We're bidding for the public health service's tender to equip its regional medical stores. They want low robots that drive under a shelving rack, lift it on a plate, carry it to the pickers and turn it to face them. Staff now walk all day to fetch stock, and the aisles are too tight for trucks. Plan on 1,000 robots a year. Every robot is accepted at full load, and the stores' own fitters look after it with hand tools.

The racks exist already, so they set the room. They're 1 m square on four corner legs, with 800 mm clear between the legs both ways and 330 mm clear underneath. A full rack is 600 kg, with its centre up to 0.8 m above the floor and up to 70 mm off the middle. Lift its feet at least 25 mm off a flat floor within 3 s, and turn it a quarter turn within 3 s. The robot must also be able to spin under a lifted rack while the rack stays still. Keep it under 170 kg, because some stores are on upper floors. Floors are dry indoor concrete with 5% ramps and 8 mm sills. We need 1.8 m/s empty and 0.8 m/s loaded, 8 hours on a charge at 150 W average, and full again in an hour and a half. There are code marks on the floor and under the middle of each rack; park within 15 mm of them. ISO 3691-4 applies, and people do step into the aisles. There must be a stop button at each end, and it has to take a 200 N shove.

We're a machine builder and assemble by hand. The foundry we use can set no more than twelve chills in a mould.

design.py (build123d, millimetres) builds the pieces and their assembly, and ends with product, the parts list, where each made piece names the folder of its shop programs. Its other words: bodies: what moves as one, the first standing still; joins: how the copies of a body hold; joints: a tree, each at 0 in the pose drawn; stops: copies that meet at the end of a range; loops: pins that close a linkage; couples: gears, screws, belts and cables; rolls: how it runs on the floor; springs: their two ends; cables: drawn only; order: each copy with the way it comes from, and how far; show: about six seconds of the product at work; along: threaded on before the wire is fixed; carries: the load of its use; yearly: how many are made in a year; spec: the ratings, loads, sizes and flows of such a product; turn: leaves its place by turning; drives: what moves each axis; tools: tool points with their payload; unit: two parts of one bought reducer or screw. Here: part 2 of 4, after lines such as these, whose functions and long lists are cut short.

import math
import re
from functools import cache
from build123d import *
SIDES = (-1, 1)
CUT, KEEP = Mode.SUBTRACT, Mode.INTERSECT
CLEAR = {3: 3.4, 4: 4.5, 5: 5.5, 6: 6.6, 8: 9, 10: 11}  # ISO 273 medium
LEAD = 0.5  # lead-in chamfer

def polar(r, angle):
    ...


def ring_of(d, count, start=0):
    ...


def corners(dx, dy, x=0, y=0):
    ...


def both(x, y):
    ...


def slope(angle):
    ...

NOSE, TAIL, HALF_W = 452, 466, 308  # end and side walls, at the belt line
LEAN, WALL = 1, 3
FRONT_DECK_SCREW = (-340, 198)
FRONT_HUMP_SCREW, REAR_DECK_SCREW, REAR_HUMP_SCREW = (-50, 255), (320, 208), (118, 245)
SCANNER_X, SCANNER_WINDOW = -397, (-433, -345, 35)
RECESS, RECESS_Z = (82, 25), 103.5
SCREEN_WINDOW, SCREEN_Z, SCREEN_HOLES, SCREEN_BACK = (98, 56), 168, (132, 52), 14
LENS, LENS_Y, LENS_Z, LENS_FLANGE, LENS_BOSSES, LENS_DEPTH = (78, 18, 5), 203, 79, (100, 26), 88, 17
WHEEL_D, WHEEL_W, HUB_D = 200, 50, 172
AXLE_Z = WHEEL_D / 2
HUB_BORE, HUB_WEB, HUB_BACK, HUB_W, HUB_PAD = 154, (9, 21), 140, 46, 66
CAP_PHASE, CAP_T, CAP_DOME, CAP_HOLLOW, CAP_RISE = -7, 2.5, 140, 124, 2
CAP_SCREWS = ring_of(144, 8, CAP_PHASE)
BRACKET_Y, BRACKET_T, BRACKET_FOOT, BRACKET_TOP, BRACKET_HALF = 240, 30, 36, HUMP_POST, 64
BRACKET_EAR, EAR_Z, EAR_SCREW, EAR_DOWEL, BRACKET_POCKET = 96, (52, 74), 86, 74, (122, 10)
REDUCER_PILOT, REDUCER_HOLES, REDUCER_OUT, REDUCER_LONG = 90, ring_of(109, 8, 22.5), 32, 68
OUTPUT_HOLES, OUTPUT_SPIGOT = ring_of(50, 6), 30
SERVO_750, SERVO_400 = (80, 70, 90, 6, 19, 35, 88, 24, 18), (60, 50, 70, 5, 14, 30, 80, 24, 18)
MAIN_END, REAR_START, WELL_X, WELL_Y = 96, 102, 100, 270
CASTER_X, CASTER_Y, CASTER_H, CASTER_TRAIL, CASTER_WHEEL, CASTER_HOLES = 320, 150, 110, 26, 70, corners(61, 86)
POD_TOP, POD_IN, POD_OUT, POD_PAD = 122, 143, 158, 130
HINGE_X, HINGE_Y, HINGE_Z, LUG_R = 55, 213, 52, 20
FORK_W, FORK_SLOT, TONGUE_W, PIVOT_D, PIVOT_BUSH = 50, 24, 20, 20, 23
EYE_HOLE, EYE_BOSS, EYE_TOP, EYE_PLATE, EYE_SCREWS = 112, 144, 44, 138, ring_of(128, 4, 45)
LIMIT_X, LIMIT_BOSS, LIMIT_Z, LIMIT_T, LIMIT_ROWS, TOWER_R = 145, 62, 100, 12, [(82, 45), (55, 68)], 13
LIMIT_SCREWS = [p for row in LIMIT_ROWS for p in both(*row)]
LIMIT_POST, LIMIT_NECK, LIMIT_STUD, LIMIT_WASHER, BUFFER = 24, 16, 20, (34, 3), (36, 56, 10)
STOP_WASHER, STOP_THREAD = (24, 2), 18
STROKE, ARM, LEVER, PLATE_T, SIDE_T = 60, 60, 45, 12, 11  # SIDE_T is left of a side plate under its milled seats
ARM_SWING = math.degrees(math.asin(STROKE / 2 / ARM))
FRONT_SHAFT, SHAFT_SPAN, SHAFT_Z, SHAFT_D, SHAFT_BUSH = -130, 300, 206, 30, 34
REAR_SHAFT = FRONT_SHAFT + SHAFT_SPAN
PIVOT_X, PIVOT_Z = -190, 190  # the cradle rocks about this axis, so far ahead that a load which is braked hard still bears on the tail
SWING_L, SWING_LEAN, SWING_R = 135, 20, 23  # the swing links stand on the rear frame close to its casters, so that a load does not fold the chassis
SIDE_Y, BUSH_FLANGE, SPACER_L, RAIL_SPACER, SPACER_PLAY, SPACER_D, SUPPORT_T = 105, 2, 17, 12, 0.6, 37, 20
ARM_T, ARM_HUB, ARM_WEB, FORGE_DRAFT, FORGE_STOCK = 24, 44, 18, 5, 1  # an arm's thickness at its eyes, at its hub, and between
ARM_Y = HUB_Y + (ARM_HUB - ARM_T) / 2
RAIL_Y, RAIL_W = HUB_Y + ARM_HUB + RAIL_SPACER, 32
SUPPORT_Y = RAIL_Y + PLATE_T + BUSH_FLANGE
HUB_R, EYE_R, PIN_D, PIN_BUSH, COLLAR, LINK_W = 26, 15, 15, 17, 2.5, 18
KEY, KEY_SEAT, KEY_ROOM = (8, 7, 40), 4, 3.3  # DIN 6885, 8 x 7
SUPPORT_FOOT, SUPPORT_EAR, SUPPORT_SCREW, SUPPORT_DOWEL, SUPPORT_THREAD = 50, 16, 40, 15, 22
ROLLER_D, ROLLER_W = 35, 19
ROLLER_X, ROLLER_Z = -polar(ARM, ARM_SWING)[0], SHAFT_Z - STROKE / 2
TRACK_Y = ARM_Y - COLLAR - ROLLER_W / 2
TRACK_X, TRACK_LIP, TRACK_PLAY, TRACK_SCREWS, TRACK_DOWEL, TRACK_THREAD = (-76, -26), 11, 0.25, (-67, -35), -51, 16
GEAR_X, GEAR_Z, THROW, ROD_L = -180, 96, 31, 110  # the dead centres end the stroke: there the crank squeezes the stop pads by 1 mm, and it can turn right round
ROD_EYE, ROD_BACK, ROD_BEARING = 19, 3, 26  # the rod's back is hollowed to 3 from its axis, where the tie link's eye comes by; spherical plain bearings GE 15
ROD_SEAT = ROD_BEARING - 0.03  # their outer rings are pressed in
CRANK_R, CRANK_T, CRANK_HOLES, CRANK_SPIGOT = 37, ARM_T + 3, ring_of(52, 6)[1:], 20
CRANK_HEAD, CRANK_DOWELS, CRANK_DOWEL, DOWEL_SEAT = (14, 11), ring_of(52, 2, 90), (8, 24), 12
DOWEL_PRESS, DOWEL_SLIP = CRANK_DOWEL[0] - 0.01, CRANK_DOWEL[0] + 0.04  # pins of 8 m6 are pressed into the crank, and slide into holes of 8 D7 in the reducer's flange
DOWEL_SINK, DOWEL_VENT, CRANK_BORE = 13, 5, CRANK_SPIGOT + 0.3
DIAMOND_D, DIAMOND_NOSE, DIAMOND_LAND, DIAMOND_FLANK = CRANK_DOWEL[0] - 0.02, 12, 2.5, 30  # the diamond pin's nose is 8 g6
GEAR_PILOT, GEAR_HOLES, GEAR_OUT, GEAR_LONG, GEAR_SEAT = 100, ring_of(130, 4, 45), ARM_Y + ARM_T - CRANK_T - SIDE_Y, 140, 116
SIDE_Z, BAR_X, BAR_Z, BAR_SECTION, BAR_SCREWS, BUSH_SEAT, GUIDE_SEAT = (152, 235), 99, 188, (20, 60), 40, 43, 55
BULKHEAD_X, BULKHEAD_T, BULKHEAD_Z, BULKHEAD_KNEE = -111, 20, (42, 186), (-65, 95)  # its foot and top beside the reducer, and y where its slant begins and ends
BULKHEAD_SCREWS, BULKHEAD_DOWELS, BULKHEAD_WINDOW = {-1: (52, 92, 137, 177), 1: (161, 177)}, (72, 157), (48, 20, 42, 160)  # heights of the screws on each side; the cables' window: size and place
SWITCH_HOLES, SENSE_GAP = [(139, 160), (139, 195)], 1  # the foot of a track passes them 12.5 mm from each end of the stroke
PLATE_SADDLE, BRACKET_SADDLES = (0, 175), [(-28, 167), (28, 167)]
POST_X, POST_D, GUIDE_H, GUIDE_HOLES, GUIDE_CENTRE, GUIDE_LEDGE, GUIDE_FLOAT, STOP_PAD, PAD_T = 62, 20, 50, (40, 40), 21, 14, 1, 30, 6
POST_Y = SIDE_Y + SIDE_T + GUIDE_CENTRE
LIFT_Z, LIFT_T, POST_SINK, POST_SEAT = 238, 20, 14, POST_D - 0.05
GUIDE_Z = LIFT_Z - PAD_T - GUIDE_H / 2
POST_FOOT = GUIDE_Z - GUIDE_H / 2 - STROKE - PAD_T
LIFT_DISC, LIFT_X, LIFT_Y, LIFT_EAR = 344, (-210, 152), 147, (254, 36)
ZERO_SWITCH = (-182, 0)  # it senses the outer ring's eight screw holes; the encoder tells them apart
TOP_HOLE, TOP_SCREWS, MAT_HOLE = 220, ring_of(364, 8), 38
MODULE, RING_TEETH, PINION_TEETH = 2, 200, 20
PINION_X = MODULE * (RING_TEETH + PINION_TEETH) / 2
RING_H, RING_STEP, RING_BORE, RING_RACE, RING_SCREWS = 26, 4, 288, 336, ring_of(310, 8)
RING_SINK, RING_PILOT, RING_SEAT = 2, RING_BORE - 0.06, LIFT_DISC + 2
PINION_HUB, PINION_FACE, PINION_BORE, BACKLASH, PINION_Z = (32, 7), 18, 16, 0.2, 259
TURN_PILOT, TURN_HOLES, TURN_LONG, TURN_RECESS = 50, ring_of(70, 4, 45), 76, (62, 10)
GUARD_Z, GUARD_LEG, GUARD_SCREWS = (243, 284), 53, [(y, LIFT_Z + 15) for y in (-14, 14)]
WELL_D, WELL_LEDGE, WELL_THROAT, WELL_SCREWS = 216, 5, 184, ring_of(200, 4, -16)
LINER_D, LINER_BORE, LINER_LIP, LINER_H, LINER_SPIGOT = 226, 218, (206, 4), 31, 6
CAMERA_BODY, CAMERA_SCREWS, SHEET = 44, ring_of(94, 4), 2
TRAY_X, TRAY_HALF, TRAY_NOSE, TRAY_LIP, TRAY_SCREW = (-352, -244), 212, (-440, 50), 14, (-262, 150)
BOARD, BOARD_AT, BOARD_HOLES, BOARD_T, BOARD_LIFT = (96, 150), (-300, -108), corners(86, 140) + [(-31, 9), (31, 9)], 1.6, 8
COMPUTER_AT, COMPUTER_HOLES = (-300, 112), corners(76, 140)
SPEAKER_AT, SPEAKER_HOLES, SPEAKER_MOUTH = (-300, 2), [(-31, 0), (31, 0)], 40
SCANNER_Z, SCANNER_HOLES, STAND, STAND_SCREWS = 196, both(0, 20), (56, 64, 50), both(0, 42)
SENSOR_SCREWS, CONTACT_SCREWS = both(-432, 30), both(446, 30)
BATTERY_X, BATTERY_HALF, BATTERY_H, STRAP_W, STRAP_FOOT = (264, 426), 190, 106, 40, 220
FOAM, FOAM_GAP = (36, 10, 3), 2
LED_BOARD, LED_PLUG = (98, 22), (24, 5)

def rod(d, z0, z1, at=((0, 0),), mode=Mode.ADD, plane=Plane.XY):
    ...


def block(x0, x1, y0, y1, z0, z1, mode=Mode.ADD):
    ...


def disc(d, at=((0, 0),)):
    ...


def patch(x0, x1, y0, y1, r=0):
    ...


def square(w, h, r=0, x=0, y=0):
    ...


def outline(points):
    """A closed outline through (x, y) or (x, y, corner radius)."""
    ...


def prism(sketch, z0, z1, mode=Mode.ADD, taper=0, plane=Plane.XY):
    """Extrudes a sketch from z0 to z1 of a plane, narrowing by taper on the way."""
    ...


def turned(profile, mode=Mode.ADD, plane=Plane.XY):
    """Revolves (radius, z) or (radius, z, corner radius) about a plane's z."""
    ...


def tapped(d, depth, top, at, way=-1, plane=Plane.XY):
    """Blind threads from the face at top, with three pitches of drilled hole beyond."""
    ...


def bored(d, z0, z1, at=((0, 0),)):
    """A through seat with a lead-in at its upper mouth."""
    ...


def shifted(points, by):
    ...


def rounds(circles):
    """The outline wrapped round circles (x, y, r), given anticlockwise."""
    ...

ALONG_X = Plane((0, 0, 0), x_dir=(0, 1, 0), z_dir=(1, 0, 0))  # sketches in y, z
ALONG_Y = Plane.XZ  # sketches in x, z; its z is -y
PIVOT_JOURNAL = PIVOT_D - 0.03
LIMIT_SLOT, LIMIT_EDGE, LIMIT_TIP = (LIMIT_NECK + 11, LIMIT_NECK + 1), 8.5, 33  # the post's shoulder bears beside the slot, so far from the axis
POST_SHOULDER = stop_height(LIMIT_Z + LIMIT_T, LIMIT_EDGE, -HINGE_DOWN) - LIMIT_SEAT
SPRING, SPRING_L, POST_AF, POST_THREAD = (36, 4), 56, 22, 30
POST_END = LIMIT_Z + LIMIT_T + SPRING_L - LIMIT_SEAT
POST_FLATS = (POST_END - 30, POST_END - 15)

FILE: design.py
def make_limiter_post():
    """It goes down through the plate's slot into the rear frame. The spring between the plate and the post's washer draws the tail up, and so presses the drive wheels down."""
    with BuildPart() as part:
        r, neck = LIMIT_POST / 2, LIMIT_NECK / 2
        turned([(0, -LIMIT_STUD), (4, -LIMIT_STUD), (5, 1 - LIMIT_STUD), (5, -3), (4, -3), (4, 0), (neck, 0), (neck, POST_SHOULDER), (r, POST_SHOULDER), (r, POST_END - LEAD), (r - LEAD, POST_END), (0, POST_END)])
        tapped(10, POST_THREAD, POST_END, [(0, 0)])
        for side in SIDES:
            block(-r, r, side * POST_AF / 2, side * r, *POST_FLATS, CUT)
    return part.part


def make_limiter_plate():
    """Two rows of screws hold it; the cut-out in front leaves the floor camera free."""
    (x0, y0), (x1, y1) = LIMIT_ROWS
    half = [(LIMIT_X + LIMIT_TIP, 28, 8), (MAIN_END, y1 + 12, 10), (x1 - 12, y1 + 12, 8), (x1 - 12, y1 - 7, 8), (x0 - 12, y0 - 7, 10)]
    with BuildPart() as part:
        prism(outline(half + [(p[0], -p[1], *p[2:]) for p in half[::-1]]), 0, LIMIT_T)
        with BuildSketch(mode=Mode.PRIVATE) as slot:
            with Locations((LIMIT_X, 0)):
                SlotOverall(*LIMIT_SLOT)
        prism(slot.sketch, 0, LIMIT_T, CUT)
        rod(CLEAR[10], 0, LIMIT_T, LIMIT_SCREWS, CUT)
    return part.part


def make_limiter_spring():
    return tube(SPRING[0] - 2 * SPRING[1], SPRING[0], SPRING_L)


BRACKET_POST = (FRONT_HUMP_SCREW[0], FRONT_HUMP_SCREW[1] - BRACKET_Y)


def bracket_outline(corner=0):
    half = [(BRACKET_HALF - 4, BRACKET_FOOT - AXLE_Z, 3), (BRACKET_HALF - 4, EAR_Z[0] - AXLE_Z, corner), (BRACKET_EAR, EAR_Z[0] - AXLE_Z), (BRACKET_EAR, EAR_Z[1] - AXLE_Z, 3),
            (BRACKET_HALF + 4, EAR_Z[1] - AXLE_Z, 7), (BRACKET_HALF, BRACKET_TOP - AXLE_Z, 4)]
    return half + [(-p[0], *p[1:]) for p in half[::-1]]


EDGE_UP = Plane((0, 0, 0), x_dir=(1, 0, 0), z_dir=(0, 1, 0))  # for holes in the edge of a flat piece: sketches in x, -z


def make_drive_bracket():
    """Origin on the axle; z = 0 is the face toward the wheel, and the reducer's flange lies in the pocket."""
    with BuildPart() as part:
        prism(outline(bracket_outline()), 0, BRACKET_T)
        seat = BRACKET_T - BRACKET_POCKET[1]
        rod(BRACKET_POCKET[0], seat, BRACKET_T, mode=CUT)
        bored(REDUCER_PILOT, 0, seat)
        rod(5, 0, seat, REDUCER_HOLES, CUT)
        ears = [(s * EAR_SCREW, -BRACKET_T / 2) for s in SIDES]
        rod(CLEAR[10], EAR_Z[0] - AXLE_Z, EAR_Z[1] - AXLE_Z + 1, ears, CUT, EDGE_UP)
        rod(6.02, EAR_Z[0] - AXLE_Z, EAR_Z[0] - AXLE_Z + 11, [(s * EAR_DOWEL, -BRACKET_T / 2) for s in SIDES], CUT, EDGE_UP)
        tapped(6, 14, BRACKET_TOP - AXLE_Z, [(s * BRACKET_POST[0], -BRACKET_T / 2) for s in SIDES], plane=EDGE_UP)
        tapped(4, 8, BRACKET_T, shifted(BRACKET_SADDLES, (0, -AXLE_Z)))
    return part.part


def hub_profile():
    """The turned faces: spigot seat, back and rim."""
    r, web = HUB_D / 2, HUB_WEB[0]
    return [(OUTPUT_SPIGOT / 2, web + LEAD), (OUTPUT_SPIGOT / 2 + LEAD, web), (HUB_BACK / 2 - 3, web), (HUB_BACK / 2 + 6, 0), (r - LEAD, 0), (r, LEAD), (r, HUB_W - LEAD), (r - LEAD, HUB_W),
            (OUTPUT_SPIGOT / 2, HUB_W)]


def hub_pocket(stock=0):
    """As cast, between the bosses of the cap's screws; the bolts' pad stands in its middle."""
    floor, top, lean = HUB_WEB[1] - 2, HUB_W + 3, slope(3)
    with BuildPart() as part:
        turned([(0, HUB_WEB[1] + stock), (HUB_PAD / 2 - stock, HUB_WEB[1] + stock), (HUB_PAD / 2 + 2, floor), (HUB_BORE / 2 - (top - floor) * lean, floor, 4), (HUB_BORE / 2, top), (0, top)])
        with BuildSketch(mode=Mode.PRIVATE) as bosses:
            with PolarLocations(math.hypot(*CAP_SCREWS[0]) + 8, len(CAP_SCREWS), CAP_PHASE):
                SlotOverall(31, 15)
        prism(bosses.sketch, floor, top, CUT, taper=3)
    return part.part


def make_hub():
    with BuildPart() as part:
        turned(hub_profile())
        add(hub_pocket(), mode=CUT)
        rod(CLEAR[6], *HUB_WEB, OUTPUT_HOLES, CUT)
        tapped(4, 10, HUB_W, CAP_SCREWS)
    return part.part


def tyre_profile():
    r, tread = HUB_D / 2, WHEEL_D / 2
    return [(r, LEAD), (tread, LEAD, 5), (tread, WHEEL_W, 5), (r + 0.3, WHEEL_W), (r + 0.3, HUB_W - LEAD), (r, HUB_W - LEAD)]


def make_tyre():
    with BuildPart() as part:
        turned(tyre_profile())
    return part.part


def cap_plug():
    """The flat ring of the wheel's face, and its raised middle, scalloped round the screws."""
    with BuildPart() as dome:
        turned([(0, 1), (CAP_DOME / 2, 1), (CAP_DOME / 2, CAP_T), (CAP_DOME / 2 - 3, CAP_T + CAP_RISE), (0, CAP_T + CAP_RISE + 1)])
        prism(disc(17, CAP_SCREWS), CAP_T + CAP_RISE + 1, 0.5, CUT, taper=15)
    with BuildPart() as part:
        prism(disc(HUB_D - 0.4), 0, CAP_T, taper=2)
        add(dome.part)
    return part.part


def make_wheel_cap():
    with BuildPart() as part:
        add(cap_plug())
        turned([(0, 0), (CAP_HOLLOW / 2, 0), (CAP_HOLLOW / 2 - 3, CAP_RISE), (0, CAP_RISE + 1)], CUT)
        rod(CLEAR[4], 0, CAP_T, CAP_SCREWS, CUT)
    return part.part


# ---------------------------------------------------------------- lift

def tube(bore, d, length):
    with BuildPart() as part:
        rod(d, 0, length)
        rod(bore, 0, length, mode=CUT)
    return part.part


def support_outline():
    drop = POD_TOP - PIVOT_Z
    half = [(SUPPORT_FOOT, drop), (SUPPORT_FOOT, drop + SUPPORT_EAR, 2), (LUG_R, drop + SUPPORT_EAR, 6.5), (LUG_R, LUG_R, LUG_R - 1)]
    return outline(half + [(-p[0], *p[1:]) for p in half[::-1]])


def make_support():
    with BuildPart() as part:
        drop = POD_TOP - PIVOT_Z
        prism(support_outline(), 0, SUPPORT_T)
        bored(PIVOT_D, 0, SUPPORT_T)
        rod(CLEAR[10], drop, drop + SUPPORT_EAR, [(s * SUPPORT_SCREW, -SUPPORT_T / 2) for s in SIDES], CUT, EDGE_UP)
        rod(6.02, drop, drop + 11, [(s * SUPPORT_DOWEL, -SUPPORT_T / 2) for s in SIDES], CUT, EDGE_UP)
    return part.part


CRADLE_SEAT, CRADLE_COLLAR = PIVOT_D + 0.04, 28


def cradle_pin_profile():
    """z = 0 is the support's inner face. The seat below it is pressed in; the rail runs above the collar."""
    seat, r, collar, foot, tip = CRADLE_SEAT / 2, PIVOT_JOURNAL / 2, CRADLE_COLLAR / 2, -SUPPORT_T, BUSH_FLANGE + PLATE_T
    return [(0, foot), (seat - 0.8, foot), (seat, foot + 0.8), (seat, 0), (collar, 0), (collar, BUSH_FLANGE), (r, BUSH_FLANGE), (r, tip - 0.8), (r - 0.8, tip), (0, tip)]


def make_cradle_pin():
    with BuildPart() as part:
        turned(cradle_pin_profile())
    return part.part


RAIL_PIVOT, RAIL_SHAFTS = (PIVOT_X - FRONT_SHAFT, PIVOT_Z - SHAFT_Z), [(0, 0), (SHAFT_SPAN, 0)]
RAIL_CLAMPS = [(50, 0), (SHAFT_SPAN - 50, 0)]  # it is screwed down through these while its seats are bored


def rail_outline():
    with BuildSketch() as sketch:
        add(patch(0, SHAFT_SPAN, -RAIL_W / 2, RAIL_W / 2))
        add(rounds([(*RAIL_PIVOT, LUG_R), (0, 0, HUB_R + 2)]))
        add(disc(2 * SWING_R + 2, RAIL_SHAFTS[1:]))
        fillet([v for v in sketch.vertices() if v.X > 0 and abs(abs(v.Y) - RAIL_W / 2) < 0.01], 40)
    return sketch.sketch


def make_rail():
    """It takes the ends of both cross shafts, outside the arms, and reaches ahead of them to the cradle's pivot."""
    with BuildPart() as part:
        prism(rail_outline(), 0, PLATE_T)
        bored(SHAFT_BUSH, 0, PLATE_T, RAIL_SHAFTS)
        bored(PIVOT_BUSH, 0, PLATE_T, [RAIL_PIVOT])
        rod(CLEAR[8], 0, PLATE_T, RAIL_CLAMPS, CUT)
    return part.part


def swing_outline():
    return rounds([(0, 0, LUG_R - 1), (SWING_L, 0, SWING_R)])


def make_swing_link():
    with BuildPart() as part:
        prism(swing_outline(), 0, SUPPORT_T)
        bored(PIVOT_BUSH, 0, SUPPORT_T)
        bored(SHAFT_BUSH, 0, SUPPORT_T, [(SWING_L, 0)])
    return part.part


BAR_THREAD, GUARD_THREAD = 22, 8
SHAFTS = [(FRONT_SHAFT, SHAFT_Z), (REAR_SHAFT, SHAFT_Z)]
GUIDE_SCREWS = [p for s in SIDES for p in corners(*GUIDE_HOLES, s * POST_X, GUIDE_Z)]
BAR_HOLES = [(BAR_X, BAR_Z + s * BAR_SCREWS / 2) for s in SIDES]
BULKHEAD_HOLES = {side: [(BULKHEAD_X, z) for z in heights] for side, heights in BULKHEAD_SCREWS.items()}
BULKHEAD_PINS = [(BULKHEAD_X, z) for z in BULKHEAD_DOWELS]


def handed(points, left):
    return [(x if left else -x, *rest) for x, *rest in points]


def side_outline(geared):
    (z0, z1), front, rear, half = SIDE_Z, FRONT_SHAFT - HUB_R, REAR_SHAFT + HUB_R, GEAR_SEAT / 2
    nose = [(front, z0 + 24, 10), (front + 24, z0, 10)]
    if geared:
        back = BULKHEAD_X + BULKHEAD_T / 2 + 1
        nose = [(GEAR_X - half, GEAR_Z + half + 8, 20), (GEAR_X - half, GEAR_Z - half, 12), (back, GEAR_Z - half, 8), (back, z0, 25)]
    return outline(handed([(rear, z1, 20), (front, z1, 20), *nose, (rear - 30, z0, 15), (rear, z0 + 30, 15)], geared))


def side_plate(geared):
    """The left one carries the reducer. The seats of guides and bushes are milled into the outer face, so the plate's own tolerance does not space them."""
    shafts = handed(SHAFTS, geared)
    with BuildPart() as part:
        prism(side_outline(geared), 0, PLATE_T)
        rod(BUSH_SEAT, SIDE_T, PLATE_T, shafts, CUT)
        for x in (-POST_X, POST_X):
            block(x - GUIDE_SEAT / 2, x + GUIDE_SEAT / 2, GEAR_Z, LIFT_Z, SIDE_T, PLATE_T, CUT)
        bored(SHAFT_BUSH, 0, SIDE_T, shafts)
        rod(6, 0, SIDE_T, GUIDE_SCREWS, CUT)
        rod(CLEAR[8], 0, PLATE_T, handed(BULKHEAD_HOLES[-1 if geared else 1], geared), CUT)
        with Locations(*[(x, y, PLATE_T) for x, y in handed(BAR_HOLES, geared)]):
            CounterSinkHole(CLEAR[8] / 2, 9, counter_sink_angle=90)  # ISO 10642 M8
        if geared:
            bored(GEAR_PILOT, 0, PLATE_T, [(GEAR_X, GEAR_Z)])
            rod(CLEAR[8], 0, PLATE_T, shifted(GEAR_HOLES, (GEAR_X, GEAR_Z)), CUT)
            rod(6, 0, PLATE_T, BULKHEAD_PINS, CUT)
        else:
            rod(8, 0, PLATE_T, handed(SWITCH_HOLES, geared), CUT)  # M8 x 1
            rod(4, 0, PLATE_T, handed([PLATE_SADDLE], geared), CUT)
    return part.part


def make_gear_plate():
    return side_plate(True)


def make_switch_plate():
    return side_plate(False)


def make_tie_bar():
    with BuildPart() as part:
        prism(square(*BAR_SECTION), -SIDE_Y, SIDE_Y)
        for side in SIDES:
            tapped(8, BAR_THREAD, side * SIDE_Y, both(0, BAR_SCREWS / 2), -side)
    return part.part


def bulkhead_outline():
    foot, top = BULKHEAD_Z
    return outline([(-SIDE_Y, foot), (BULKHEAD_KNEE[0], foot, 20), (BULKHEAD_KNEE[1], SIDE_Z[0], 10), (SIDE_Y, SIDE_Z[0]), (SIDE_Y, top), (-SIDE_Y, top)])


def bulkhead_window():
    return square(*BULKHEAD_WINDOW[:2], 8, *BULKHEAD_WINDOW[2:])


def make_bulkhead():
    """It backs the left side plate over the reducer's whole height, and takes the moment of the overhung crank across to the right one."""
    with BuildPart() as part:
        prism(bulkhead_outline(), 0, BULKHEAD_T)
        prism(bulkhead_window(), 0, BULKHEAD_T, CUT)
        for side, heights in BULKHEAD_SCREWS.items():
            tapped(8, BAR_THREAD, side * SIDE_Y, [(z, BULKHEAD_T / 2) for z in heights], -side, ALONG_X)
        rod(6.02, -SIDE_Y, 11 - SIDE_Y, [(z, BULKHEAD_T / 2) for z in BULKHEAD_DOWELS], CUT, ALONG_X)
    return part.part


FRONT_HALF, SHAFT_HALF, SHAFT_JOURNAL, KEY_SLOT = RAIL_Y + PLATE_T, SUPPORT_Y + SUPPORT_T, SHAFT_D - 0.04, KEY[2] + KEY[0]


def cross_shaft(half):
    with BuildPart() as part:
        r = SHAFT_JOURNAL / 2
        turned([(0, -half), (r - 1, -half), (r, 1 - half), (r, half - 1), (r - 1, half), (0, half)])
        for side in SIDES:
            with BuildSketch(mode=Mode.PRIVATE) as slot:
                with Locations((0, side * (ARM_Y + ARM_T / 2))):
                    SlotOverall(KEY_SLOT, KEY[0], rotation=90)
            prism(slot.sketch, SHAFT_D / 2 - KEY_SEAT, SHAFT_D, CUT, plane=ALONG_X)
    return part.part


def make_front_shaft():
    return cross_shaft(FRONT_HALF)


def make_cross_shaft():
    """The rear one goes on through the rails into the swing links."""
    return cross_shaft(SHAFT_HALF)


def spacer(room):
    with BuildPart() as part:
        r, bore, length, draft = SPACER_D / 2, SHAFT_D / 2 + 0.2, room - SPACER_PLAY, 0.3
        turned([(bore + draft, 0), (r + draft, 0), (r, length), (bore, length)])
    return part.part


def make_spacer():
    return spacer(SPACER_L)


def make_rail_spacer():
    return spacer(RAIL_SPACER)


ARM_PINS, ARM_TURN = [(0, ARM), (-LEVER, 0)], ARM_SWING + 90  # key and set screw look up, where a driver reaches them beside the lift frame


def arm_outline():
    with BuildSketch() as sketch:
        add(rounds([(0, 0, HUB_R - 6), (*ARM_PINS[0], EYE_R - 3)]))
        add(rounds([(0, 0, HUB_R - 6), (*ARM_PINS[1], EYE_R - 3)]))
        fillet([v for v in sketch.vertices() if -HUB_R < v.X < -EYE_R and EYE_R < v.Y < HUB_R], 10)
    return sketch.sketch


def arm_forging(stock=0):
    """Alike on both sides of its parting, z = 0, so that one arm serves left and right."""
    with BuildPart() as part:
        prism(arm_outline(), 0, ARM_WEB / 2, taper=FORGE_DRAFT)
        fillet(part.edges().group_by(Axis.Z)[-1], 2)
        for (x, y), r, thick in [((0, 0), HUB_R, ARM_HUB), *[(pin, EYE_R + 1, ARM_T) for pin in ARM_PINS]]:
            top = thick / 2 + FORGE_STOCK
            turned([(0, 0), (r, 0), (r - top * slope(FORGE_DRAFT), top, 2.5), (0, top)], plane=Plane((x, y, 0)))
            if not stock:
                rod(2 * r, thick / 2, top, [(x, y)], CUT)
        mirror(about=Plane.XY)
    return part.part


def make_lift_arm():
    with BuildPart() as part:
        add(arm_forging())
        for d, thick, at in ((SHAFT_D, ARM_HUB, [(0, 0)]), (PIN_D, ARM_T, ARM_PINS)):
            for x, y in at:  # with a lead-in at both mouths
                half = [(0, thick / 2), (d / 2 + LEAD, thick / 2), (d / 2, thick / 2 - LEAD)]
                turned(half + [(r, -z) for r, z in half[::-1]], CUT, Plane((x, y, 0)))
        block(0, SHAFT_D / 2 + KEY_ROOM, -KEY[0] / 2, KEY[0] / 2, -ARM_HUB, ARM_HUB, CUT)
        rod(5, SHAFT_D / 2, HUB_R + 1, mode=CUT, plane=ALONG_X)
    return part.part


def link_outline():
    with BuildSketch() as sketch:
        add(patch(0, SHAFT_SPAN, -LINK_W / 2, LINK_W / 2))
        add(disc(2 * EYE_R + 2, [(0, 0), (SHAFT_SPAN, 0)]))
        fillet([v for v in sketch.vertices() if abs(abs(v.Y) - LINK_W / 2) < 0.01], 20)
    return sketch.sketch


def make_tie_link():
    with BuildPart() as part:
        prism(link_outline(), 0, PLATE_T)
        bored(PIN_BUSH, 0, PLATE_T, [(0, 0), (SHAFT_SPAN, 0)])
    return part.part

def rod_outline():
    with BuildSketch() as sketch:
        add(patch(0, ROD_L, -ROD_BACK, ROD_EYE))
        add(disc(2 * ROD_EYE, [(0, 0), (ROD_L, 0)]))
        fillet([v for v in sketch.vertices() if abs(v.Y + ROD_BACK) < 0.01], 15)
    return sketch.sketch


def make_con_rod():
    """Its spherical bearings follow the tilt of both overhung pins."""
    with BuildPart() as part:
        prism(rod_outline(), 0, PLATE_T)
        bored(ROD_SEAT, 0, PLATE_T, [(0, 0), (ROD_L, 0)])
    return part.part


def crank_outline():
    return rounds([(0, 0, CRANK_R), (THROW, 0, EYE_R + 1)])


def make_crank():
    """A dowel and a diamond pin, pressed in to a shoulder, locate it and carry its torque; its bore clears the spigot. The head of its pin lies in a counterbore, shut in by the reducer's flange."""
    with BuildPart() as part:
        prism(crank_outline(), 0, CRANK_T)
        bored(CRANK_BORE, 0, CRANK_T)
        rod(PIN_D, 0, CRANK_T, [(THROW, 0)], CUT)
        rod(PIN_COLLAR + 0.5, 0, CRANK_T - ARM_T, [(THROW, 0)], CUT)
        rod(DOWEL_PRESS, 0, DOWEL_SINK, CRANK_DOWELS, CUT)
        rod(DOWEL_VENT, DOWEL_SINK, CRANK_T, CRANK_DOWELS, CUT)
        with Locations(*[(x, y, CRANK_T) for x, y in CRANK_HOLES]):
            CounterBoreHole(CLEAR[8] / 2, CRANK_HEAD[0] / 2, CRANK_HEAD[1])
    return part.part


PIN_SEAT, PIN_JOURNAL, PIN_COLLAR = PIN_D + 0.04, PIN_D - 0.02, 20
PIN_PLAY, LINK_PLAY, CLIP = 0.4, 1.2, (12, 1.3)  # DIN 6799, 12; the links keep their plate's tolerance, up to 0.9 over
ROLLER_CLIP, LINK_CLIP = COLLAR + ROLLER_W + PIN_PLAY, -ARM_T - COLLAR - PLATE_T - LINK_PLAY


def pin_profile(roller, link):
    """z = 0 is the arm's inner face, on which the collar stops. The seat below it is pressed in; a roller runs above, a link below, behind a washer."""
    seat, r, groove = PIN_SEAT / 2, PIN_JOURNAL / 2, CLIP[0] / 2

    def end(z, way):
        return [(r, z), (groove, z), (groove, z + way * (CLIP[1] + 0.05)), (r, z + way * (CLIP[1] + 0.05)), (r, z + way * 3), (r - 0.8, z + way * 3.8), (0, z + way * 3.8)]

    below = [(seat, -ARM_T), (r, -ARM_T), *end(LINK_CLIP, -1)] if link else [(seat, 1 - ARM_T), (seat - 0.8, 0.2 - ARM_T), (0, 0.2 - ARM_T)]
    above = [(r, COLLAR), *end(ROLLER_CLIP, 1)] if roller else [(0, COLLAR)]
    return [*below[::-1], (seat, 0), (PIN_COLLAR / 2, 0), (PIN_COLLAR / 2, COLLAR), *above]


def pin(roller, link):
    with BuildPart() as part:
        turned(pin_profile(roller, link))
    return part.part


def make_link_pin():
    return pin(roller=False, link=True)


def make_roller_pin():
    return pin(roller=True, link=False)


def make_drive_pin():
    return pin(roller=True, link=True)


TRACK_TOP, TRACK_END = LIFT_Z - ROLLER_Z, ROLLER_X + ROLLER_D / 2 + 1


def track_outline(stock=0):
    """Origin under the shaft, level with the roller. The lower lip keeps the lift frame down under a load to one side."""
    (x0, x1), half = TRACK_X, ROLLER_D / 2
    low = -half - TRACK_PLAY
    return outline([(x0, TRACK_TOP + stock), (x0, half - stock), (TRACK_END - stock, half - stock, 7), (TRACK_END - stock, low + stock, 7), (x0, low + stock),
                    (x0, -half - TRACK_LIP, 3), (x1, -half - TRACK_LIP, 8), (x1, TRACK_TOP + stock)])


def make_track():
    with BuildPart() as part:
        prism(track_outline(), 0, PLATE_T)
        tapped(6, TRACK_THREAD, TRACK_TOP, [(x, -PLATE_T / 2) for x in TRACK_SCREWS], plane=EDGE_UP)
        rod(6.02, TRACK_TOP - 11, TRACK_TOP, [(TRACK_DOWEL, -PLATE_T / 2)], CUT, EDGE_UP)
    return part.part


POST_L = LIFT_Z + POST_SINK - POST_FOOT


def make_guide_post():
    with BuildPart() as part:
        r = POST_D / 2
        turned([(0, 0), (r - 1, 0), (r, 1), (r, POST_L - 1), (r - 1, POST_L), (0, POST_L)])
        tapped(8, STOP_THREAD, 0, [(0, 0)], 1)
        tapped(6, STOP_THREAD, POST_L, [(0, 0)])
    return part.part


POSTS = corners(2 * POST_X, 2 * POST_Y)
TRACK_HOLES = [p for x, z in SHAFTS for dx in TRACK_SCREWS for p in both(x + dx, TRACK_Y)]
TRACK_DOWELS = [p for x, z in SHAFTS for p in both(x + TRACK_DOWEL, TRACK_Y)]
POST_HEAD, TRACK_HEAD, TURN_HEAD = 6.72 + RING_SINK, 6.5 + RING_SINK, 5  # the countersinks' radius and the counterbores' depths keep the heads under the slewing ring


def lift_outline():
    with BuildSketch() as sketch:
        add(patch(*LIFT_X, -LIFT_Y, LIFT_Y, 12))
        add(patch(0, LIFT_EAR[0], -LIFT_EAR[1], LIFT_EAR[1], 12))
        Circle(LIFT_DISC / 2)
        fillet([v for v in sketch.vertices() if abs(math.hypot(v.X, v.Y) - LIFT_DISC / 2) < 0.01], 12)
    return sketch.sketch


def make_lift_frame():
    """The posts are pressed in, and the slewing ring's bore sits on a pilot; these and the reducer's seat set the gears' centre distance."""
    with BuildPart() as part:
        prism(lift_outline(), 0, LIFT_T)
        bored(WELL_D, WELL_LEDGE, LIFT_T)
        rod(WELL_THROAT, 0, LIFT_T, mode=CUT)
        rod(4, 0, WELL_LEDGE, WELL_SCREWS, CUT)
        rod(8, 0, LIFT_T, RING_SCREWS + [ZERO_SWITCH], CUT)
        with Locations(*[(x, y, LIFT_T) for x, y in POSTS]):
            CounterSinkHole(CLEAR[6] / 2, POST_HEAD, counter_sink_angle=90)  # ISO 10642 M6
        with Locations(*[(x, y, LIFT_T) for x, y in TRACK_HOLES]):
            CounterBoreHole(CLEAR[6] / 2, 5.5, TRACK_HEAD)
        prism(disc(RING_SEAT) - disc(RING_PILOT), LIFT_T - RING_SINK, LIFT_T, CUT)
        rod(POST_SEAT, 0, POST_SINK, POSTS, CUT)
        rod(6, 0, 11, TRACK_DOWELS, CUT)
        prism(square(TURN_RECESS[0], TURN_RECESS[0], 7, PINION_X), 0, TURN_RECESS[1], CUT)
        rod(TURN_PILOT, 0, LIFT_T, [(PINION_X, 0)], CUT)
        with Locations(*[(PINION_X + x, y, LIFT_T) for x, y in TURN_HOLES]):
            CounterBoreHole(CLEAR[5] / 2, 5, TURN_HEAD)
        tapped(4, GUARD_THREAD, LIFT_EAR[0], shifted(GUARD_SCREWS, (0, -LIFT_Z)), plane=ALONG_X)
    return part.part


# ---------------------------------------------------------------- turntable

def gear_outline(teeth, phase):
    """Involute teeth of 20 degrees, thinned for backlash; each flank is one arc on the pinion, and a straight line on the ring."""
    pitch = MODULE * teeth / 2
    base, tip, root = polar(pitch, 20)[0], pitch + MODULE, pitch - 1.25 * MODULE

    def half_angle(r):
        a = math.acos(min(base / r, 1))
        return math.degrees((math.pi * MODULE - BACKLASH) / 4 / pitch + slope(20) - math.radians(20) - math.tan(a) + a)

    foot, edges = max(root, base), []
    for k in range(teeth):
        centre = phase + 360 * k / teeth
        rising, falling = [[polar(r, centre + s * half_angle(r)) for r in (root, foot, pitch, tip)] for s in SIDES]
        for flank in (rising, falling):
            edges += [Edge.make_line(*flank[:2]), Edge.make_three_point_arc(*flank[1:])] if foot > root else [Edge.make_line(flank[0], flank[3])]
        edges += [Edge.make_line(rising[3], falling[3]), Edge.make_line(falling[0], polar(root, centre + 360 / teeth - half_angle(root)))]
    return Face(Wire(edges))


PINION_H, PINION_SET = PINION_HUB[1] + PINION_FACE, PINION_HUB[1] / 2


def make_pinion():
    with BuildPart() as part:
        rod(PINION_HUB[0], 0, PINION_HUB[1])
        extrude(Plane.XY.offset(PINION_HUB[1]) * gear_outline(PINION_TEETH, 0), PINION_FACE, dir=(0, 0, 1))
        rod(PINION_BORE, 0, PINION_H, mode=CUT)
        block(0, PINION_BORE / 2 + 2.3, -2.5, 2.5, 0, PINION_H, CUT)  # DIN 6885, 5 x 5
        rod(4, PINION_BORE / 2, PINION_HUB[0], [(0, PINION_SET)], CUT, ALONG_X)
    return part.part


def liner_profile():
    spigot, lip = WELL_D / 2 - 0.1, LINER_LIP[0] / 2
    return [(lip, -LINER_SPIGOT), (spigot - LEAD, -LINER_SPIGOT), (spigot, LEAD - LINER_SPIGOT), (spigot, 0), (LINER_D / 2, 0), (LINER_D / 2, LINER_H),
            (LINER_BORE / 2, LINER_H), (LINER_BORE / 2, LINER_LIP[1] + 2), (lip, LINER_LIP[1])]


def make_liner():
    with BuildPart() as part:
        turned(liner_profile())
    return part.part


def camera_outline(d, screws):
    with BuildSketch() as sketch:
        Circle(d / 2)
        add(square(CAMERA_BODY + 2, CAMERA_BODY + 2, 4), mode=CUT)
        add(disc(CLEAR[4], screws), mode=CUT)
        add(disc(4.2, CAMERA_SCREWS), mode=CUT)  # for M3 clinch nuts
    return sketch.sketch


def make_well_floor():
    with BuildPart() as part:
        prism(camera_outline(WELL_D - 1, WELL_SCREWS), 0, SHEET)
    return part.part


def make_eye_plate():
    with BuildPart() as part:
        prism(camera_outline(EYE_PLATE, EYE_SCREWS), 0, SHEET)
    return part.part


# ---------------------------------------------------------------- trays and boards

def folded(path):
    """The section of a sheet along a path of square bends, each with an inner radius of one thickness."""
    with BuildSketch() as sketch:
        with BuildLine():
            FilletPolyline(*path, radius=1.5 * SHEET)
        trace(line_width=SHEET)
    return sketch.sketch


def lip(x, way, y0, y1):
    """A tray's edge folded up; x is its outer face."""
    mid = x - way * SHEET / 2
    prism(folded([(x - way * 3 * SHEET, SHEET / 2), (mid, SHEET / 2), (mid, TRAY_LIP)]), -y1, -y0, plane=ALONG_Y)


TRAY_STANDOFFS = shifted(BOARD_HOLES, BOARD_AT) + shifted(COMPUTER_HOLES, COMPUTER_AT) + shifted(SPEAKER_HOLES, SPEAKER_AT)
TRAY_HOLES = [(4.2, TRAY_STANDOFFS), (CLEAR[6], both(*FRONT_DECK_SCREW)), (CLEAR[5], both(*TRAY_SCREW)), (5.4, shifted(STAND_SCREWS, (SCANNER_X, 0))),
              (CLEAR[3], SENSOR_SCREWS), (SPEAKER_MOUTH, [SPEAKER_AT])]


def front_tray_flat(back):
    half = [(back, TRAY_HALF), (TRAY_X[0], TRAY_HALF, 5), (TRAY_X[0], TRAY_NOSE[1] + 4, 5), (TRAY_NOSE[0], TRAY_NOSE[1] + 4, 5)]
    with BuildSketch() as sketch:
        add(outline(half + [(p[0], -p[1], *p[2:]) for p in half[::-1]]))
        for d, at in TRAY_HOLES:
            add(disc(d, at), mode=CUT)
    return sketch.sketch


def make_front_tray():
    with BuildPart() as part:
        prism(front_tray_flat(TRAY_X[1] - 2 * SHEET), 0, SHEET)
        lip(TRAY_X[1], 1, -TRAY_HALF, TRAY_HALF)
    return part.part


BATTERY_LIPS, BATTERY_NOSE = (BATTERY_X[0] - SHEET - FOAM_GAP, BATTERY_X[1] + SHEET + FOAM_GAP), (456, 44)
REAR_LIP_Y = (BATTERY_NOSE[1] + 4, BATTERY_HALF - 40)


def battery_tray_flat(front, back):
    """front, back: how far the flat reaches at the two lips."""
    x, ear, root = REAR_DECK_SCREW[0], STRAP_W / 2, BATTERY_X[1] - 3
    half = [(front, BATTERY_HALF), (x - ear, BATTERY_HALF, 3), (x - ear, STRAP_FOOT, 4), (x + ear, STRAP_FOOT, 4), (x + ear, BATTERY_HALF, 3), (root - 20, BATTERY_HALF), (root, REAR_LIP_Y[1]),
            (back, REAR_LIP_Y[1]), (back, REAR_LIP_Y[0]), (root, REAR_LIP_Y[0], 1.5), (root, BATTERY_NOSE[1], 1.5), (*BATTERY_NOSE, 4)]
    with BuildSketch() as sketch:
        add(outline(half + [(p[0], -p[1], *p[2:]) for p in half[::-1]]))
        add(disc(CLEAR[6], both(*REAR_DECK_SCREW)), mode=CUT)
        add(disc(CLEAR[4], CONTACT_SCREWS), mode=CUT)
    return sketch.sketch


def make_battery_tray():
    with BuildPart() as part:
        prism(battery_tray_flat(BATTERY_LIPS[0] + 2 * SHEET, BATTERY_LIPS[1] - 2 * SHEET), 0, SHEET)
        lip(BATTERY_LIPS[0], -1, -BATTERY_HALF, BATTERY_HALF)
        lip(BATTERY_LIPS[1], 1, *REAR_LIP_Y)
        lip(BATTERY_LIPS[1], 1, -REAR_LIP_Y[1], -REAR_LIP_Y[0])
    return part.part


def hat(width, span, height, foot):
    """A strip folded over something span wide and height high inside, with feet out to foot."""
    y, z = span / 2 + SHEET / 2, height + SHEET / 2
    prism(folded([(-foot, SHEET / 2), (-y, SHEET / 2), (-y, z), (y, z), (y, SHEET / 2), (foot, SHEET / 2)]), -width / 2, width / 2, plane=ALONG_X)


STRAP_SPAN, STRAP_H, STAND_H = 2 * (BATTERY_HALF + FOAM_GAP), BATTERY_H + FOAM_GAP, SCANNER_Z - POD_TOP - 2 * SHEET


def make_battery_strap():
    with BuildPart() as part:
        hat(STRAP_W, STRAP_SPAN, STRAP_H, STRAP_FOOT)
        rod(CLEAR[6], 0, SHEET, both(0, REAR_DECK_SCREW[1]), CUT)
    return part.part


def make_scanner_stand():
    with BuildPart() as part:
        hat(STAND[0], STAND[1] - 2 * SHEET - 4, STAND_H, STAND[2])
        rod(CLEAR[4], 0, SHEET, STAND_SCREWS, CUT)
        rod(CLEAR[3], STAND_H, STAND_H + SHEET, SCANNER_HOLES, CUT)
    return part.part


GUARD_H, GUARD_HALF, GUARD_HOLES = GUARD_Z[1] - GUARD_Z[0], LIFT_EAR[1] + 1, [(z - GUARD_Z[0], y) for y, z in GUARD_SCREWS]


def make_pinion_guard():
    """A channel round the pinion; its legs end 4 mm short of the ring's teeth."""
    with BuildPart() as part:
        y = GUARD_HALF + SHEET / 2
        prism(folded([(-y, GUARD_LEG), (-y, SHEET / 2), (y, SHEET / 2), (y, GUARD_LEG)]), 0, GUARD_H, plane=ALONG_X)
        rod(CLEAR[4], 0, SHEET, GUARD_HOLES, CUT)
    return part.part


def make_controller_board():
    with BuildPart() as part:
        prism(square(*BOARD, 3), 0, BOARD_T)
        rod(3.2, 0, BOARD_T, BOARD_HOLES, CUT)
    return part.part


def make_led_board():
    with BuildPart() as part:
        prism(square(*LED_BOARD, 2), 0, BOARD_T)
        rod(3.2, 0, BOARD_T, [(s * LENS_BOSSES / 2, 0) for s in SIDES], CUT)
    return part.part


# ---------------------------------------------------------------- bought parts, drawn simply to their sizes

def socket(af, top, depth):
    prism(outline(ring_of(af / math.cos(math.pi / 6), 6)), top - depth, top, CUT)


HEX_KEY = {3: 2.5, 4: 3, 5: 4, 6: 5, 8: 6, 10: 8}


def shank(d, length):
    return [(0, -length), (d / 2 - 0.4, -length), (d / 2, 0.4 - length)]


@cache
def cap_screw(d, length):
    """ISO 4762"""
    with BuildPart() as part:
        head = {3: 5.5, 4: 7, 5: 8.5, 6: 10, 8: 13, 10: 16}[d] / 2
        turned([*shank(d, length), (d / 2, 0), (head, 0), (head, 0.9 * d), (0.9 * head, d), (0, d)])
        socket(HEX_KEY[d], d, 0.55 * d)
    return part.part


@cache
def button_screw(d, length):
    """ISO 7380"""
    with BuildPart() as part:
        head, high = {3: 5.7, 4: 7.6, 5: 9.5, 6: 10.5, 8: 14}[d] / 2, 0.55 * d
        turned([*shank(d, length), (d / 2, 0), (head, 0), (head, 0.15 * high), (0.9 * head, 0.4 * high), (0.42 * head, high), (0, high)])
        socket({3: 2, 4: 2.5, 5: 3, 6: 4, 8: 5}[d] * 0.85, high, 0.6 * high)
    return part.part


@cache
def sunk_screw(d, length):
    """ISO 10642"""
    with BuildPart() as part:
        turned([*shank(d, length), (d / 2, -0.62 * d), (1.12 * d, 0), (0, 0)])
        socket({6: 4, 8: 5, 10: 6}[d], 0, 0.4 * d)
    return part.part


@cache
def set_screw(d, length):
    """ISO 4026"""
    with BuildPart() as part:
        turned([*shank(d, length), (d / 2, 0), (0, 0)])
        socket(d / 2, 0, 0.39 * length)
    return part.part


@cache
def tapping_screw(length):
    with BuildPart() as part:
        turned([(0, -length), (0.3, -length), (1.45, 2.3 - length), (1.45, 0), (2.75, 0), (2.75, 1.4), (1.8, 2.4), (0, 2.4)])
        block(-1.3, 1.3, -0.3, 0.3, 1.2, 2.4, CUT)
        block(-0.3, 0.3, -1.3, 1.3, 1.2, 2.4, CUT)
    return part.part


def dowel(d, length):
    with BuildPart() as part:
        turned([(0, 0), (0.4 * d, 0), (d / 2, 0.1 * d), (d / 2, length - 0.1 * d), (0.4 * d, length), (0, length)])
    return part.part


def make_diamond_pin():
    """Its nose bears on two lands that face along x, the way of the torque, and is relieved toward the round dowel."""
    d, half = DIAMOND_D, DIAMOND_LAND / 2
    ridge = half + math.sqrt((d / 2) ** 2 - half ** 2) * slope(DIAMOND_FLANK)
    foot = ridge - d / 2 * slope(DIAMOND_FLANK)
    with BuildPart() as part:
        add(dowel(*CRANK_DOWEL))
        turned([(d / 2, 0), (d, 0), (d, DIAMOND_NOSE), (d / 2, DIAMOND_NOSE)], CUT)
        for side in SIDES:
            prism(outline([(x, side * y) for x, y in ((0, ridge), (d / 2, foot), (d / 2, d), (-d / 2, d), (-d / 2, foot))]), 0, DIAMOND_NOSE, CUT)
    return part.part


def make_clip():
    """DIN 6799, 12"""
    with BuildPart() as part:
        add(tube(CLIP[0], 23, CLIP[1]))
        block(0, 12, -5.1, 5.1, 0, CLIP[1], CUT)
    return part.part


def clinch_nut(d, hole, body, high):
    with BuildPart() as part:
        rod(body, 0, high)
        rod(hole, -0.9, 0)
        rod(d, -1, high, mode=CUT)
    return part.part


BUSH_PLAY, BUSH_GRIP = 0.03, 0.04  # a wrapped bush to ISO 3547 is sold larger than its seat


def plain_bush(bore, d):
    return tube(bore + BUSH_PLAY, d + BUSH_GRIP, PLATE_T)


def flanged_bush(bore, d, length, flange, thick):
    """The flange lies above z = 0."""
    with BuildPart() as part:
        rod(flange, 0, thick)
        rod(d + BUSH_GRIP, thick - length, 0)
        rod(bore + BUSH_PLAY, -length, length, mode=CUT)
    return part.part


def standoff(length):
    with BuildPart() as part:
        prism(outline(ring_of(11.5, 6)), 0, length)
        rod(6, -12, 0)
        rod(6, length - 14, length, mode=CUT)
    return part.part


def key(width, high, length):
    with BuildPart() as part:
        block(0, high, -width / 2, width / 2, -length / 2, length / 2)
    return part.part


def make_caster_plate():
    with BuildPart() as part:
        prism(square(80, 105, 14), -5, 0)
        rod(70, -14, -5)
        rod(30, -14, -5, mode=CUT)
        rod(CLEAR[8], -5, 0, CASTER_HOLES, CUT)
    return part.part


CASTER_AXLE = CASTER_WHEEL / 2 - CASTER_H


def make_caster_fork():
    with BuildPart() as part:
        rod(29.9, -14, -5.5)
        rod(68, -26, -14)
        prism(outline([(-28, -25), (CASTER_TRAIL - 12, CASTER_AXLE - 13, 10), (CASTER_TRAIL + 14, CASTER_AXLE - 13, 10), (30, -25)]), -4, 4, plane=ALONG_Y)
        rod(12.1, -5, 5, [(CASTER_TRAIL, CASTER_AXLE)], CUT, ALONG_Y)
    return part.part


def make_caster_wheels():
    with BuildPart() as part:
        r = CASTER_WHEEL / 2
        half = [(0, 25), (22, 25), (24, 27.2), (r, 27.2, 4), (r, 4.2, 2), (6, 4.2)]
        turned(half + [(p[0], -p[1], *p[2:]) for p in half[::-1]])
    return part.part


def servo_section(size):
    with BuildSketch() as sketch:
        Rectangle(size[0], size[0])
        Circle(0.65 * size[0], mode=KEEP)
    return sketch.sketch


def servo_holes(size):
    return ring_of(size[2], 4, 45)


def servo_stator(size):
    """The mounting face is z = 0; the power socket looks toward +x."""
    flange, pilot, circle, screw, shaft, reach, long, brake, encoder = size
    with BuildPart() as part:
        prism(servo_section(size), -long, 0)
        rod(2 * screw + 2, -long, -8, servo_holes(size), CUT)
        for x, y in servo_holes(size):
            block(x - math.copysign(1, x) * 2, 2 * x, y - math.copysign(1, y) * 2, 2 * y, -long, -8, CUT)
        rod(pilot, 0, 3)
        rod(CLEAR[screw], -8, 3, servo_holes(size), CUT)
        rod(0.55 * flange, 10 - long, -12, mode=CUT)
        rod(shaft + 0.06, -long, 3, mode=CUT)
        block(flange / 2, flange / 2 + 14, -11, 11, 6 - long, 28 - long)
    return part.part


def servo_rotor(size):
    flange, pilot, circle, screw, shaft, reach, long, brake, encoder = size
    with BuildPart() as part:
        rod(shaft, 6 - long - brake - encoder, reach)
        rod(0.55 * flange - 1.5, 10.1 - long, -12.1)
        block(0, shaft / 2 + 2, -2.49, 2.49, 7, reach - 3)  # its key
    return part.part


def servo_brake(size):
    flange, pilot, circle, screw, shaft, reach, long, brake, encoder = size
    return tube(shaft + 0.2, flange - 6, brake)


def servo_encoder(size):
    flange, pilot, circle, screw, shaft, reach, long, brake, encoder = size
    with BuildPart() as part:
        turned([(0, -encoder), (flange / 2 - 6, -encoder, 3), (flange / 2 - 4, 0), (shaft / 2 + 0.5, 0), (shaft / 2 + 0.5, 5 - encoder), (0, 5 - encoder)])
        block(flange / 2 - 8, flange / 2 + 8, -8, 8, 2 - encoder, -2)
    return part.part


def reducer_back(size, long, inside):
    """The motor adapter of a planetary reducer, and the room for its stages."""
    prism(servo_section(size), -long, 18 - long)
    rod(size[1], -long, 4 - long, mode=CUT)
    rod(size[4] + 13, -long, inside, mode=CUT)
    rod(size[3], -long, 15 - long, servo_holes(size), CUT)


SUN = (14, 14)  # where it runs among the planets of the output


def reducer_input(size, long, inside):
    """Sun shaft with the keyed bore for the motor's shaft."""
    with BuildPart() as part:
        rod(size[4] + 12.9, 5 - long, inside - 0.1)
        rod(SUN[0], inside - 1, inside + SUN[1])
        rod(size[4] + 0.02, 5 - long, size[5] + 0.1 - long, mode=CUT)
        block(0, size[4] / 2 + 2.3, -2.5, 2.5, 5 - long, size[5] + 0.1 - long, CUT)
    return part.part


def make_wheel_reducer():
    with BuildPart() as part:
        rod(118, -8, 0)
        rod(REDUCER_PILOT, 18 - REDUCER_LONG, -8)
        turned([(0, 0), (REDUCER_PILOT / 2, 0), (REDUCER_PILOT / 2, 19), (REDUCER_PILOT / 2 - 3, 26), (0, 26)])
        reducer_back(SERVO_750, REDUCER_LONG, -20)
        rod(70.06, -20, 20, mode=CUT)
        rod(63.06, 20, 26, mode=CUT)
        rod(CLEAR[5], -8, 0, REDUCER_HOLES, CUT)
    return part.part


def make_wheel_output():
    with BuildPart() as part:
        rod(70, -19.9, 19.9)
        rod(63, 19.9, REDUCER_OUT)
        rod(SUN[0] + 0.1, -20, SUN[1] - 19.9, mode=CUT)
        rod(OUTPUT_SPIGOT - 0.02, REDUCER_OUT, REDUCER_OUT + 6)
        rod(6, REDUCER_OUT - 12, REDUCER_OUT, OUTPUT_HOLES, CUT)
    return part.part


def make_lift_reducer():
    with BuildPart() as part:
        prism(square(115, 115, 8), -14, 0)
        rod(110, 18 - GEAR_LONG, -14)
        turned([(0, 0), (GEAR_PILOT / 2, 0), (GEAR_PILOT / 2, PLATE_T), (44, PLATE_T + 4), (44, GEAR_OUT - 6), (0, GEAR_OUT - 6)])
        reducer_back(SERVO_750, GEAR_LONG, -40)
        rod(78.06, -40, GEAR_OUT - 12, mode=CUT)
        rod(70.06, 0, GEAR_OUT, mode=CUT)
        rod(8, -14, 0, GEAR_HOLES, CUT)
    return part.part


def make_lift_output():
    with BuildPart() as part:
        rod(78, -39.9, GEAR_OUT - 12.1)
        rod(70, 0, GEAR_OUT)
        rod(SUN[0] + 0.1, -40, SUN[1] - 39.9, mode=CUT)
        rod(CRANK_SPIGOT - 0.02, GEAR_OUT, GEAR_OUT + 6)
        rod(8, GEAR_OUT - 16, GEAR_OUT, CRANK_HOLES, CUT)
        rod(DOWEL_SLIP, GEAR_OUT - DOWEL_SEAT, GEAR_OUT, CRANK_DOWELS, CUT)
    return part.part


def make_turn_reducer():
    """Its nose goes through the lift frame, so that the outer taper roller bearing lies close under the pinion."""
    nose = LIFT_T - TURN_RECESS[1]
    with BuildPart() as part:
        prism(square(60, 60, 7), -12, 0)
        rod(58, 18 - TURN_LONG, -12)
        turned([(0, 0), (TURN_PILOT / 2 - 0.01, 0), (TURN_PILOT / 2 - 0.01, nose - LEAD), (TURN_PILOT / 2 - LEAD, nose), (0, nose)])
        reducer_back(SERVO_400, TURN_LONG, -30)
        rod(40.06, -30, nose - 4, mode=CUT)
        rod(20.06, 0, nose, mode=CUT)
        rod(5, -12, 0, TURN_HOLES, CUT)
    return part.part


TURN_Z = LIFT_Z + TURN_RECESS[1]


def make_turn_output():
    shoulder = PINION_Z - TURN_Z
    with BuildPart() as part:
        rod(40, -29.9, shoulder - 5.1)
        rod(20, 0, shoulder)
        rod(SUN[0] + 0.1, -30, SUN[1] - 29.9, mode=CUT)
        rod(PINION_BORE - 0.02, 0, shoulder + PINION_H)
        block(0, PINION_BORE / 2 + 2, -2.49, 2.49, shoulder + 1, shoulder + PINION_H - 2)  # its key
    return part.part


def make_inner_ring():
    with BuildPart() as part:
        r, bore = RING_RACE / 2 - 0.05, RING_BORE / 2
        turned([(bore, LEAD), (bore + LEAD, 0), (r, 0), (r, 11), (r + 4, 15), (r, 19), (r, RING_H), (bore, RING_H)])
        with Locations(*[(x, y, RING_H) for x, y in RING_SCREWS]):
            CounterBoreHole(CLEAR[8] / 2, 7, 9)
    return part.part


def make_outer_ring():
    with BuildPart() as part:
        extrude(Plane.XY.offset(RING_STEP) * gear_outline(RING_TEETH, 180 / RING_TEETH), RING_H - 2, dir=(0, 0, 1))
        rod(388, RING_STEP, RING_STEP + RING_H)
        r = RING_RACE / 2
        turned([(0, 0), (r, 0), (r, 11), (r + 4, 15), (r, 19), (r, 40), (0, 40)], CUT)
        rod(10, RING_STEP, RING_STEP + RING_H, TOP_SCREWS, CUT)
    return part.part


def guide(play):
    """Lined plain bearing in a block, screwed on through its ledges; z is the post's axis, and the foot looks toward -y. A floating one gives by play toward its foot and away."""
    with BuildPart() as part:
        prism(outline([(-27, -GUIDE_CENTRE), (27, -GUIDE_CENTRE), (27, GUIDE_LEDGE), (14, GUIDE_LEDGE), (10, 20), (-10, 20), (-14, GUIDE_LEDGE), (-27, GUIDE_LEDGE)]), -GUIDE_H / 2, GUIDE_H / 2)
        r = POST_D / 2 + 0.03
        prism(rounds([(0, -play, r), (0, play, r)]) if play else disc(2 * r), -GUIDE_H, GUIDE_H, CUT)
        rod(CLEAR[6], -GUIDE_LEDGE, GUIDE_CENTRE, corners(*GUIDE_HOLES), CUT, ALONG_Y)
    return part.part


def barrel_sensor(d, ahead, behind, nut):
    """A threaded barrel with its lock nut behind z = 0."""
    with BuildPart() as part:
        rod(d, -behind, ahead)
        prism(outline(ring_of(nut, 6)), -4, 0)
    return part.part


def panel_switch(thread, bezel, high, body, deep):
    """The bezel lies on z = 0; nut and contact block are behind the wall."""
    with BuildPart() as part:
        turned([(0, 0), (bezel / 2, 0), (bezel / 2, high - 1), (bezel / 2 - 1, high), (bezel / 2 - 3, high), (bezel / 2 - 3, high - 0.5), (0, high - 0.5)])
        rod(thread, -deep, 0)
        if body > thread:
            rod(body, -deep, -WALL - 6)
    return part.part


def panel_nut(thread, across):
    with BuildPart() as part:
        prism(outline(ring_of(across, 6)), 0, 3)
        rod(thread, 0, 3, mode=CUT)
    return part.part


def make_button():
    with BuildPart() as part:
        add(panel_switch(19, 22, 2, 19, 30))
        prism(disc(12) - disc(9), 1, 2, CUT)  # its ring of light
    return part.part


def make_stop_head():
    with BuildPart() as part:
        turned([(0, 9), (10, 9), (10, 15), (13, 16), (13, 23, 3), (0, 25)])
        prism(disc(16) - disc(13), 23.3, 25, CUT)
    return part.part


def make_stop_body():
    with BuildPart() as part:
        turned([(0, -30), (11, -30), (11, 1), (14, 1), (14, 8), (12, 9), (0, 9)])
    return part.part


def make_main_switch():
    with BuildPart() as part:
        add(panel_switch(22, 30, 4, 22, 30))
        prism(square(8, 26, 3), 3, 18)
    return part.part


def make_service_socket():
    with BuildPart() as part:
        turned([(0, -13), (3.25, -13), (3.25, -8), (4, -8), (4, 0), (5, 0), (5, 2), (2.85, 2), (2.85, -7), (1, -7), (1, 0), (0, 0)])
    return part.part


def make_camera():
    """Its face plate lies on z = 0 and it looks along +z."""
    with BuildPart() as part:
        prism(square(CAMERA_BODY, CAMERA_BODY, 4), -40, 0)
        rod(104, 0, 1.5)
        rod(40, 1.5, 4)
        rod(20, 2.5, 4, mode=CUT)
        rod(CLEAR[3], 0, 2, CAMERA_SCREWS, CUT)
        rod(12, -48, -40)
    return part.part


def make_scanner():
    with BuildPart() as part:
        prism(square(56, 56, 7), 0, 28)
        turned([(0, 28), (27.5, 28), (27.5, 30), (25.5, 32), (0, 32)])
        prism(outline([(x, y, 6) for x, y in ring_of(49, 8, 22.5)]), 32, 73, taper=1)
        chamfer(part.edges().group_by(Axis.Z)[-1], 1.5)
        block(28, 42, -12, 12, 6, 22)
        rod(3, 0, 8, SCANNER_HOLES, CUT)
    return part.part


def make_obstacle_sensor():
    """In the product's own frame, under the tray's nose."""
    with BuildPart() as part:
        face = 11 - NOSE
        block(face, face + 24, -45, 45, 86, POD_TOP)
        for inset, back, mode in ((0, face, Mode.ADD), (2, face - 3, CUT)):  # its bezel swells round the middle lens
            prism(square(70 - 2 * inset, 18 - 2 * inset, 6 - inset, 0, RECESS_Z + 1) + disc(23 - 2 * inset, [(0, RECESS_Z + 1)]), face - 4, back, mode, plane=ALONG_X)
        rod(10, face - 3, face - 1, [(y, RECESS_Z + 1) for y in (-22, 0, 22)], CUT, ALONG_X)
        rod(3, POD_TOP - 8, POD_TOP, SENSOR_SCREWS, CUT)
        rod(12, face + 24, face + 32, [(20, RECESS_Z)], plane=ALONG_X)
    return part.part


CONTACT, CONTACT_Y = (28, 18, 3), 19


def make_contact_block():
    with BuildPart() as part:
        block(TAIL - 32, TAIL - 7, -44, 44, 86, POD_TOP)
        block(TAIL - 42, TAIL - 32, -12, 12, RECESS_Z - 7, RECESS_Z + 7)
        rod(4, POD_TOP - 10, POD_TOP, CONTACT_SCREWS, CUT)
        for y in (-CONTACT_Y, CONTACT_Y):
            prism(square(*CONTACT, y, RECESS_Z), TAIL - 9, TAIL, CUT, plane=ALONG_X)
    return part.part


def make_contact():
    with BuildPart() as part:
        prism(square(*CONTACT), -2, 3, plane=ALONG_X)
    return part.part

def make_screen():
    """It looks along +z; its ears lie on z = 0."""
    with BuildPart() as part:
        prism(square(SCREEN_HOLES[0] + 12, SCREEN_HOLES[1] + 14, 4), -2, 0)
        prism(square(112, 66, 3), -14, 7.5)
        block(56, 62, -8, 8, -13, -5)
        rod(3.2, -2, 0, corners(*SCREEN_HOLES), CUT)
    return part.part


def keyed_sockets(plugs, z):
    for x, y in plugs:
        block(x - 8, x + 8, y - 5, y + 5, z, z + 8)
        block(x - 2, x + 2, y + 3, y + 5, z + 2, z + 8, CUT)


def boxed(length, width, high, holes, hole, plugs=(), fins=0):
    """A unit on a base plate with ears; plugs: (x, y) of its keyed sockets on top."""
    with BuildPart() as part:
        reach = max(x for x, y in holes)
        prism(square(2 * reach + 10, width, 3), 0, 3)
        prism(square(length, width, 3), 3, high)
        for k in range(fins):
            block(-length / 2 + 4, length / 2 - 4, width / 2 - 5 - 5 * k, width / 2 - 7.5 - 5 * k, high - 6, high, CUT)
        keyed_sockets(plugs, high)
        rod(hole, 0, 3, holes, CUT)
    return part.part
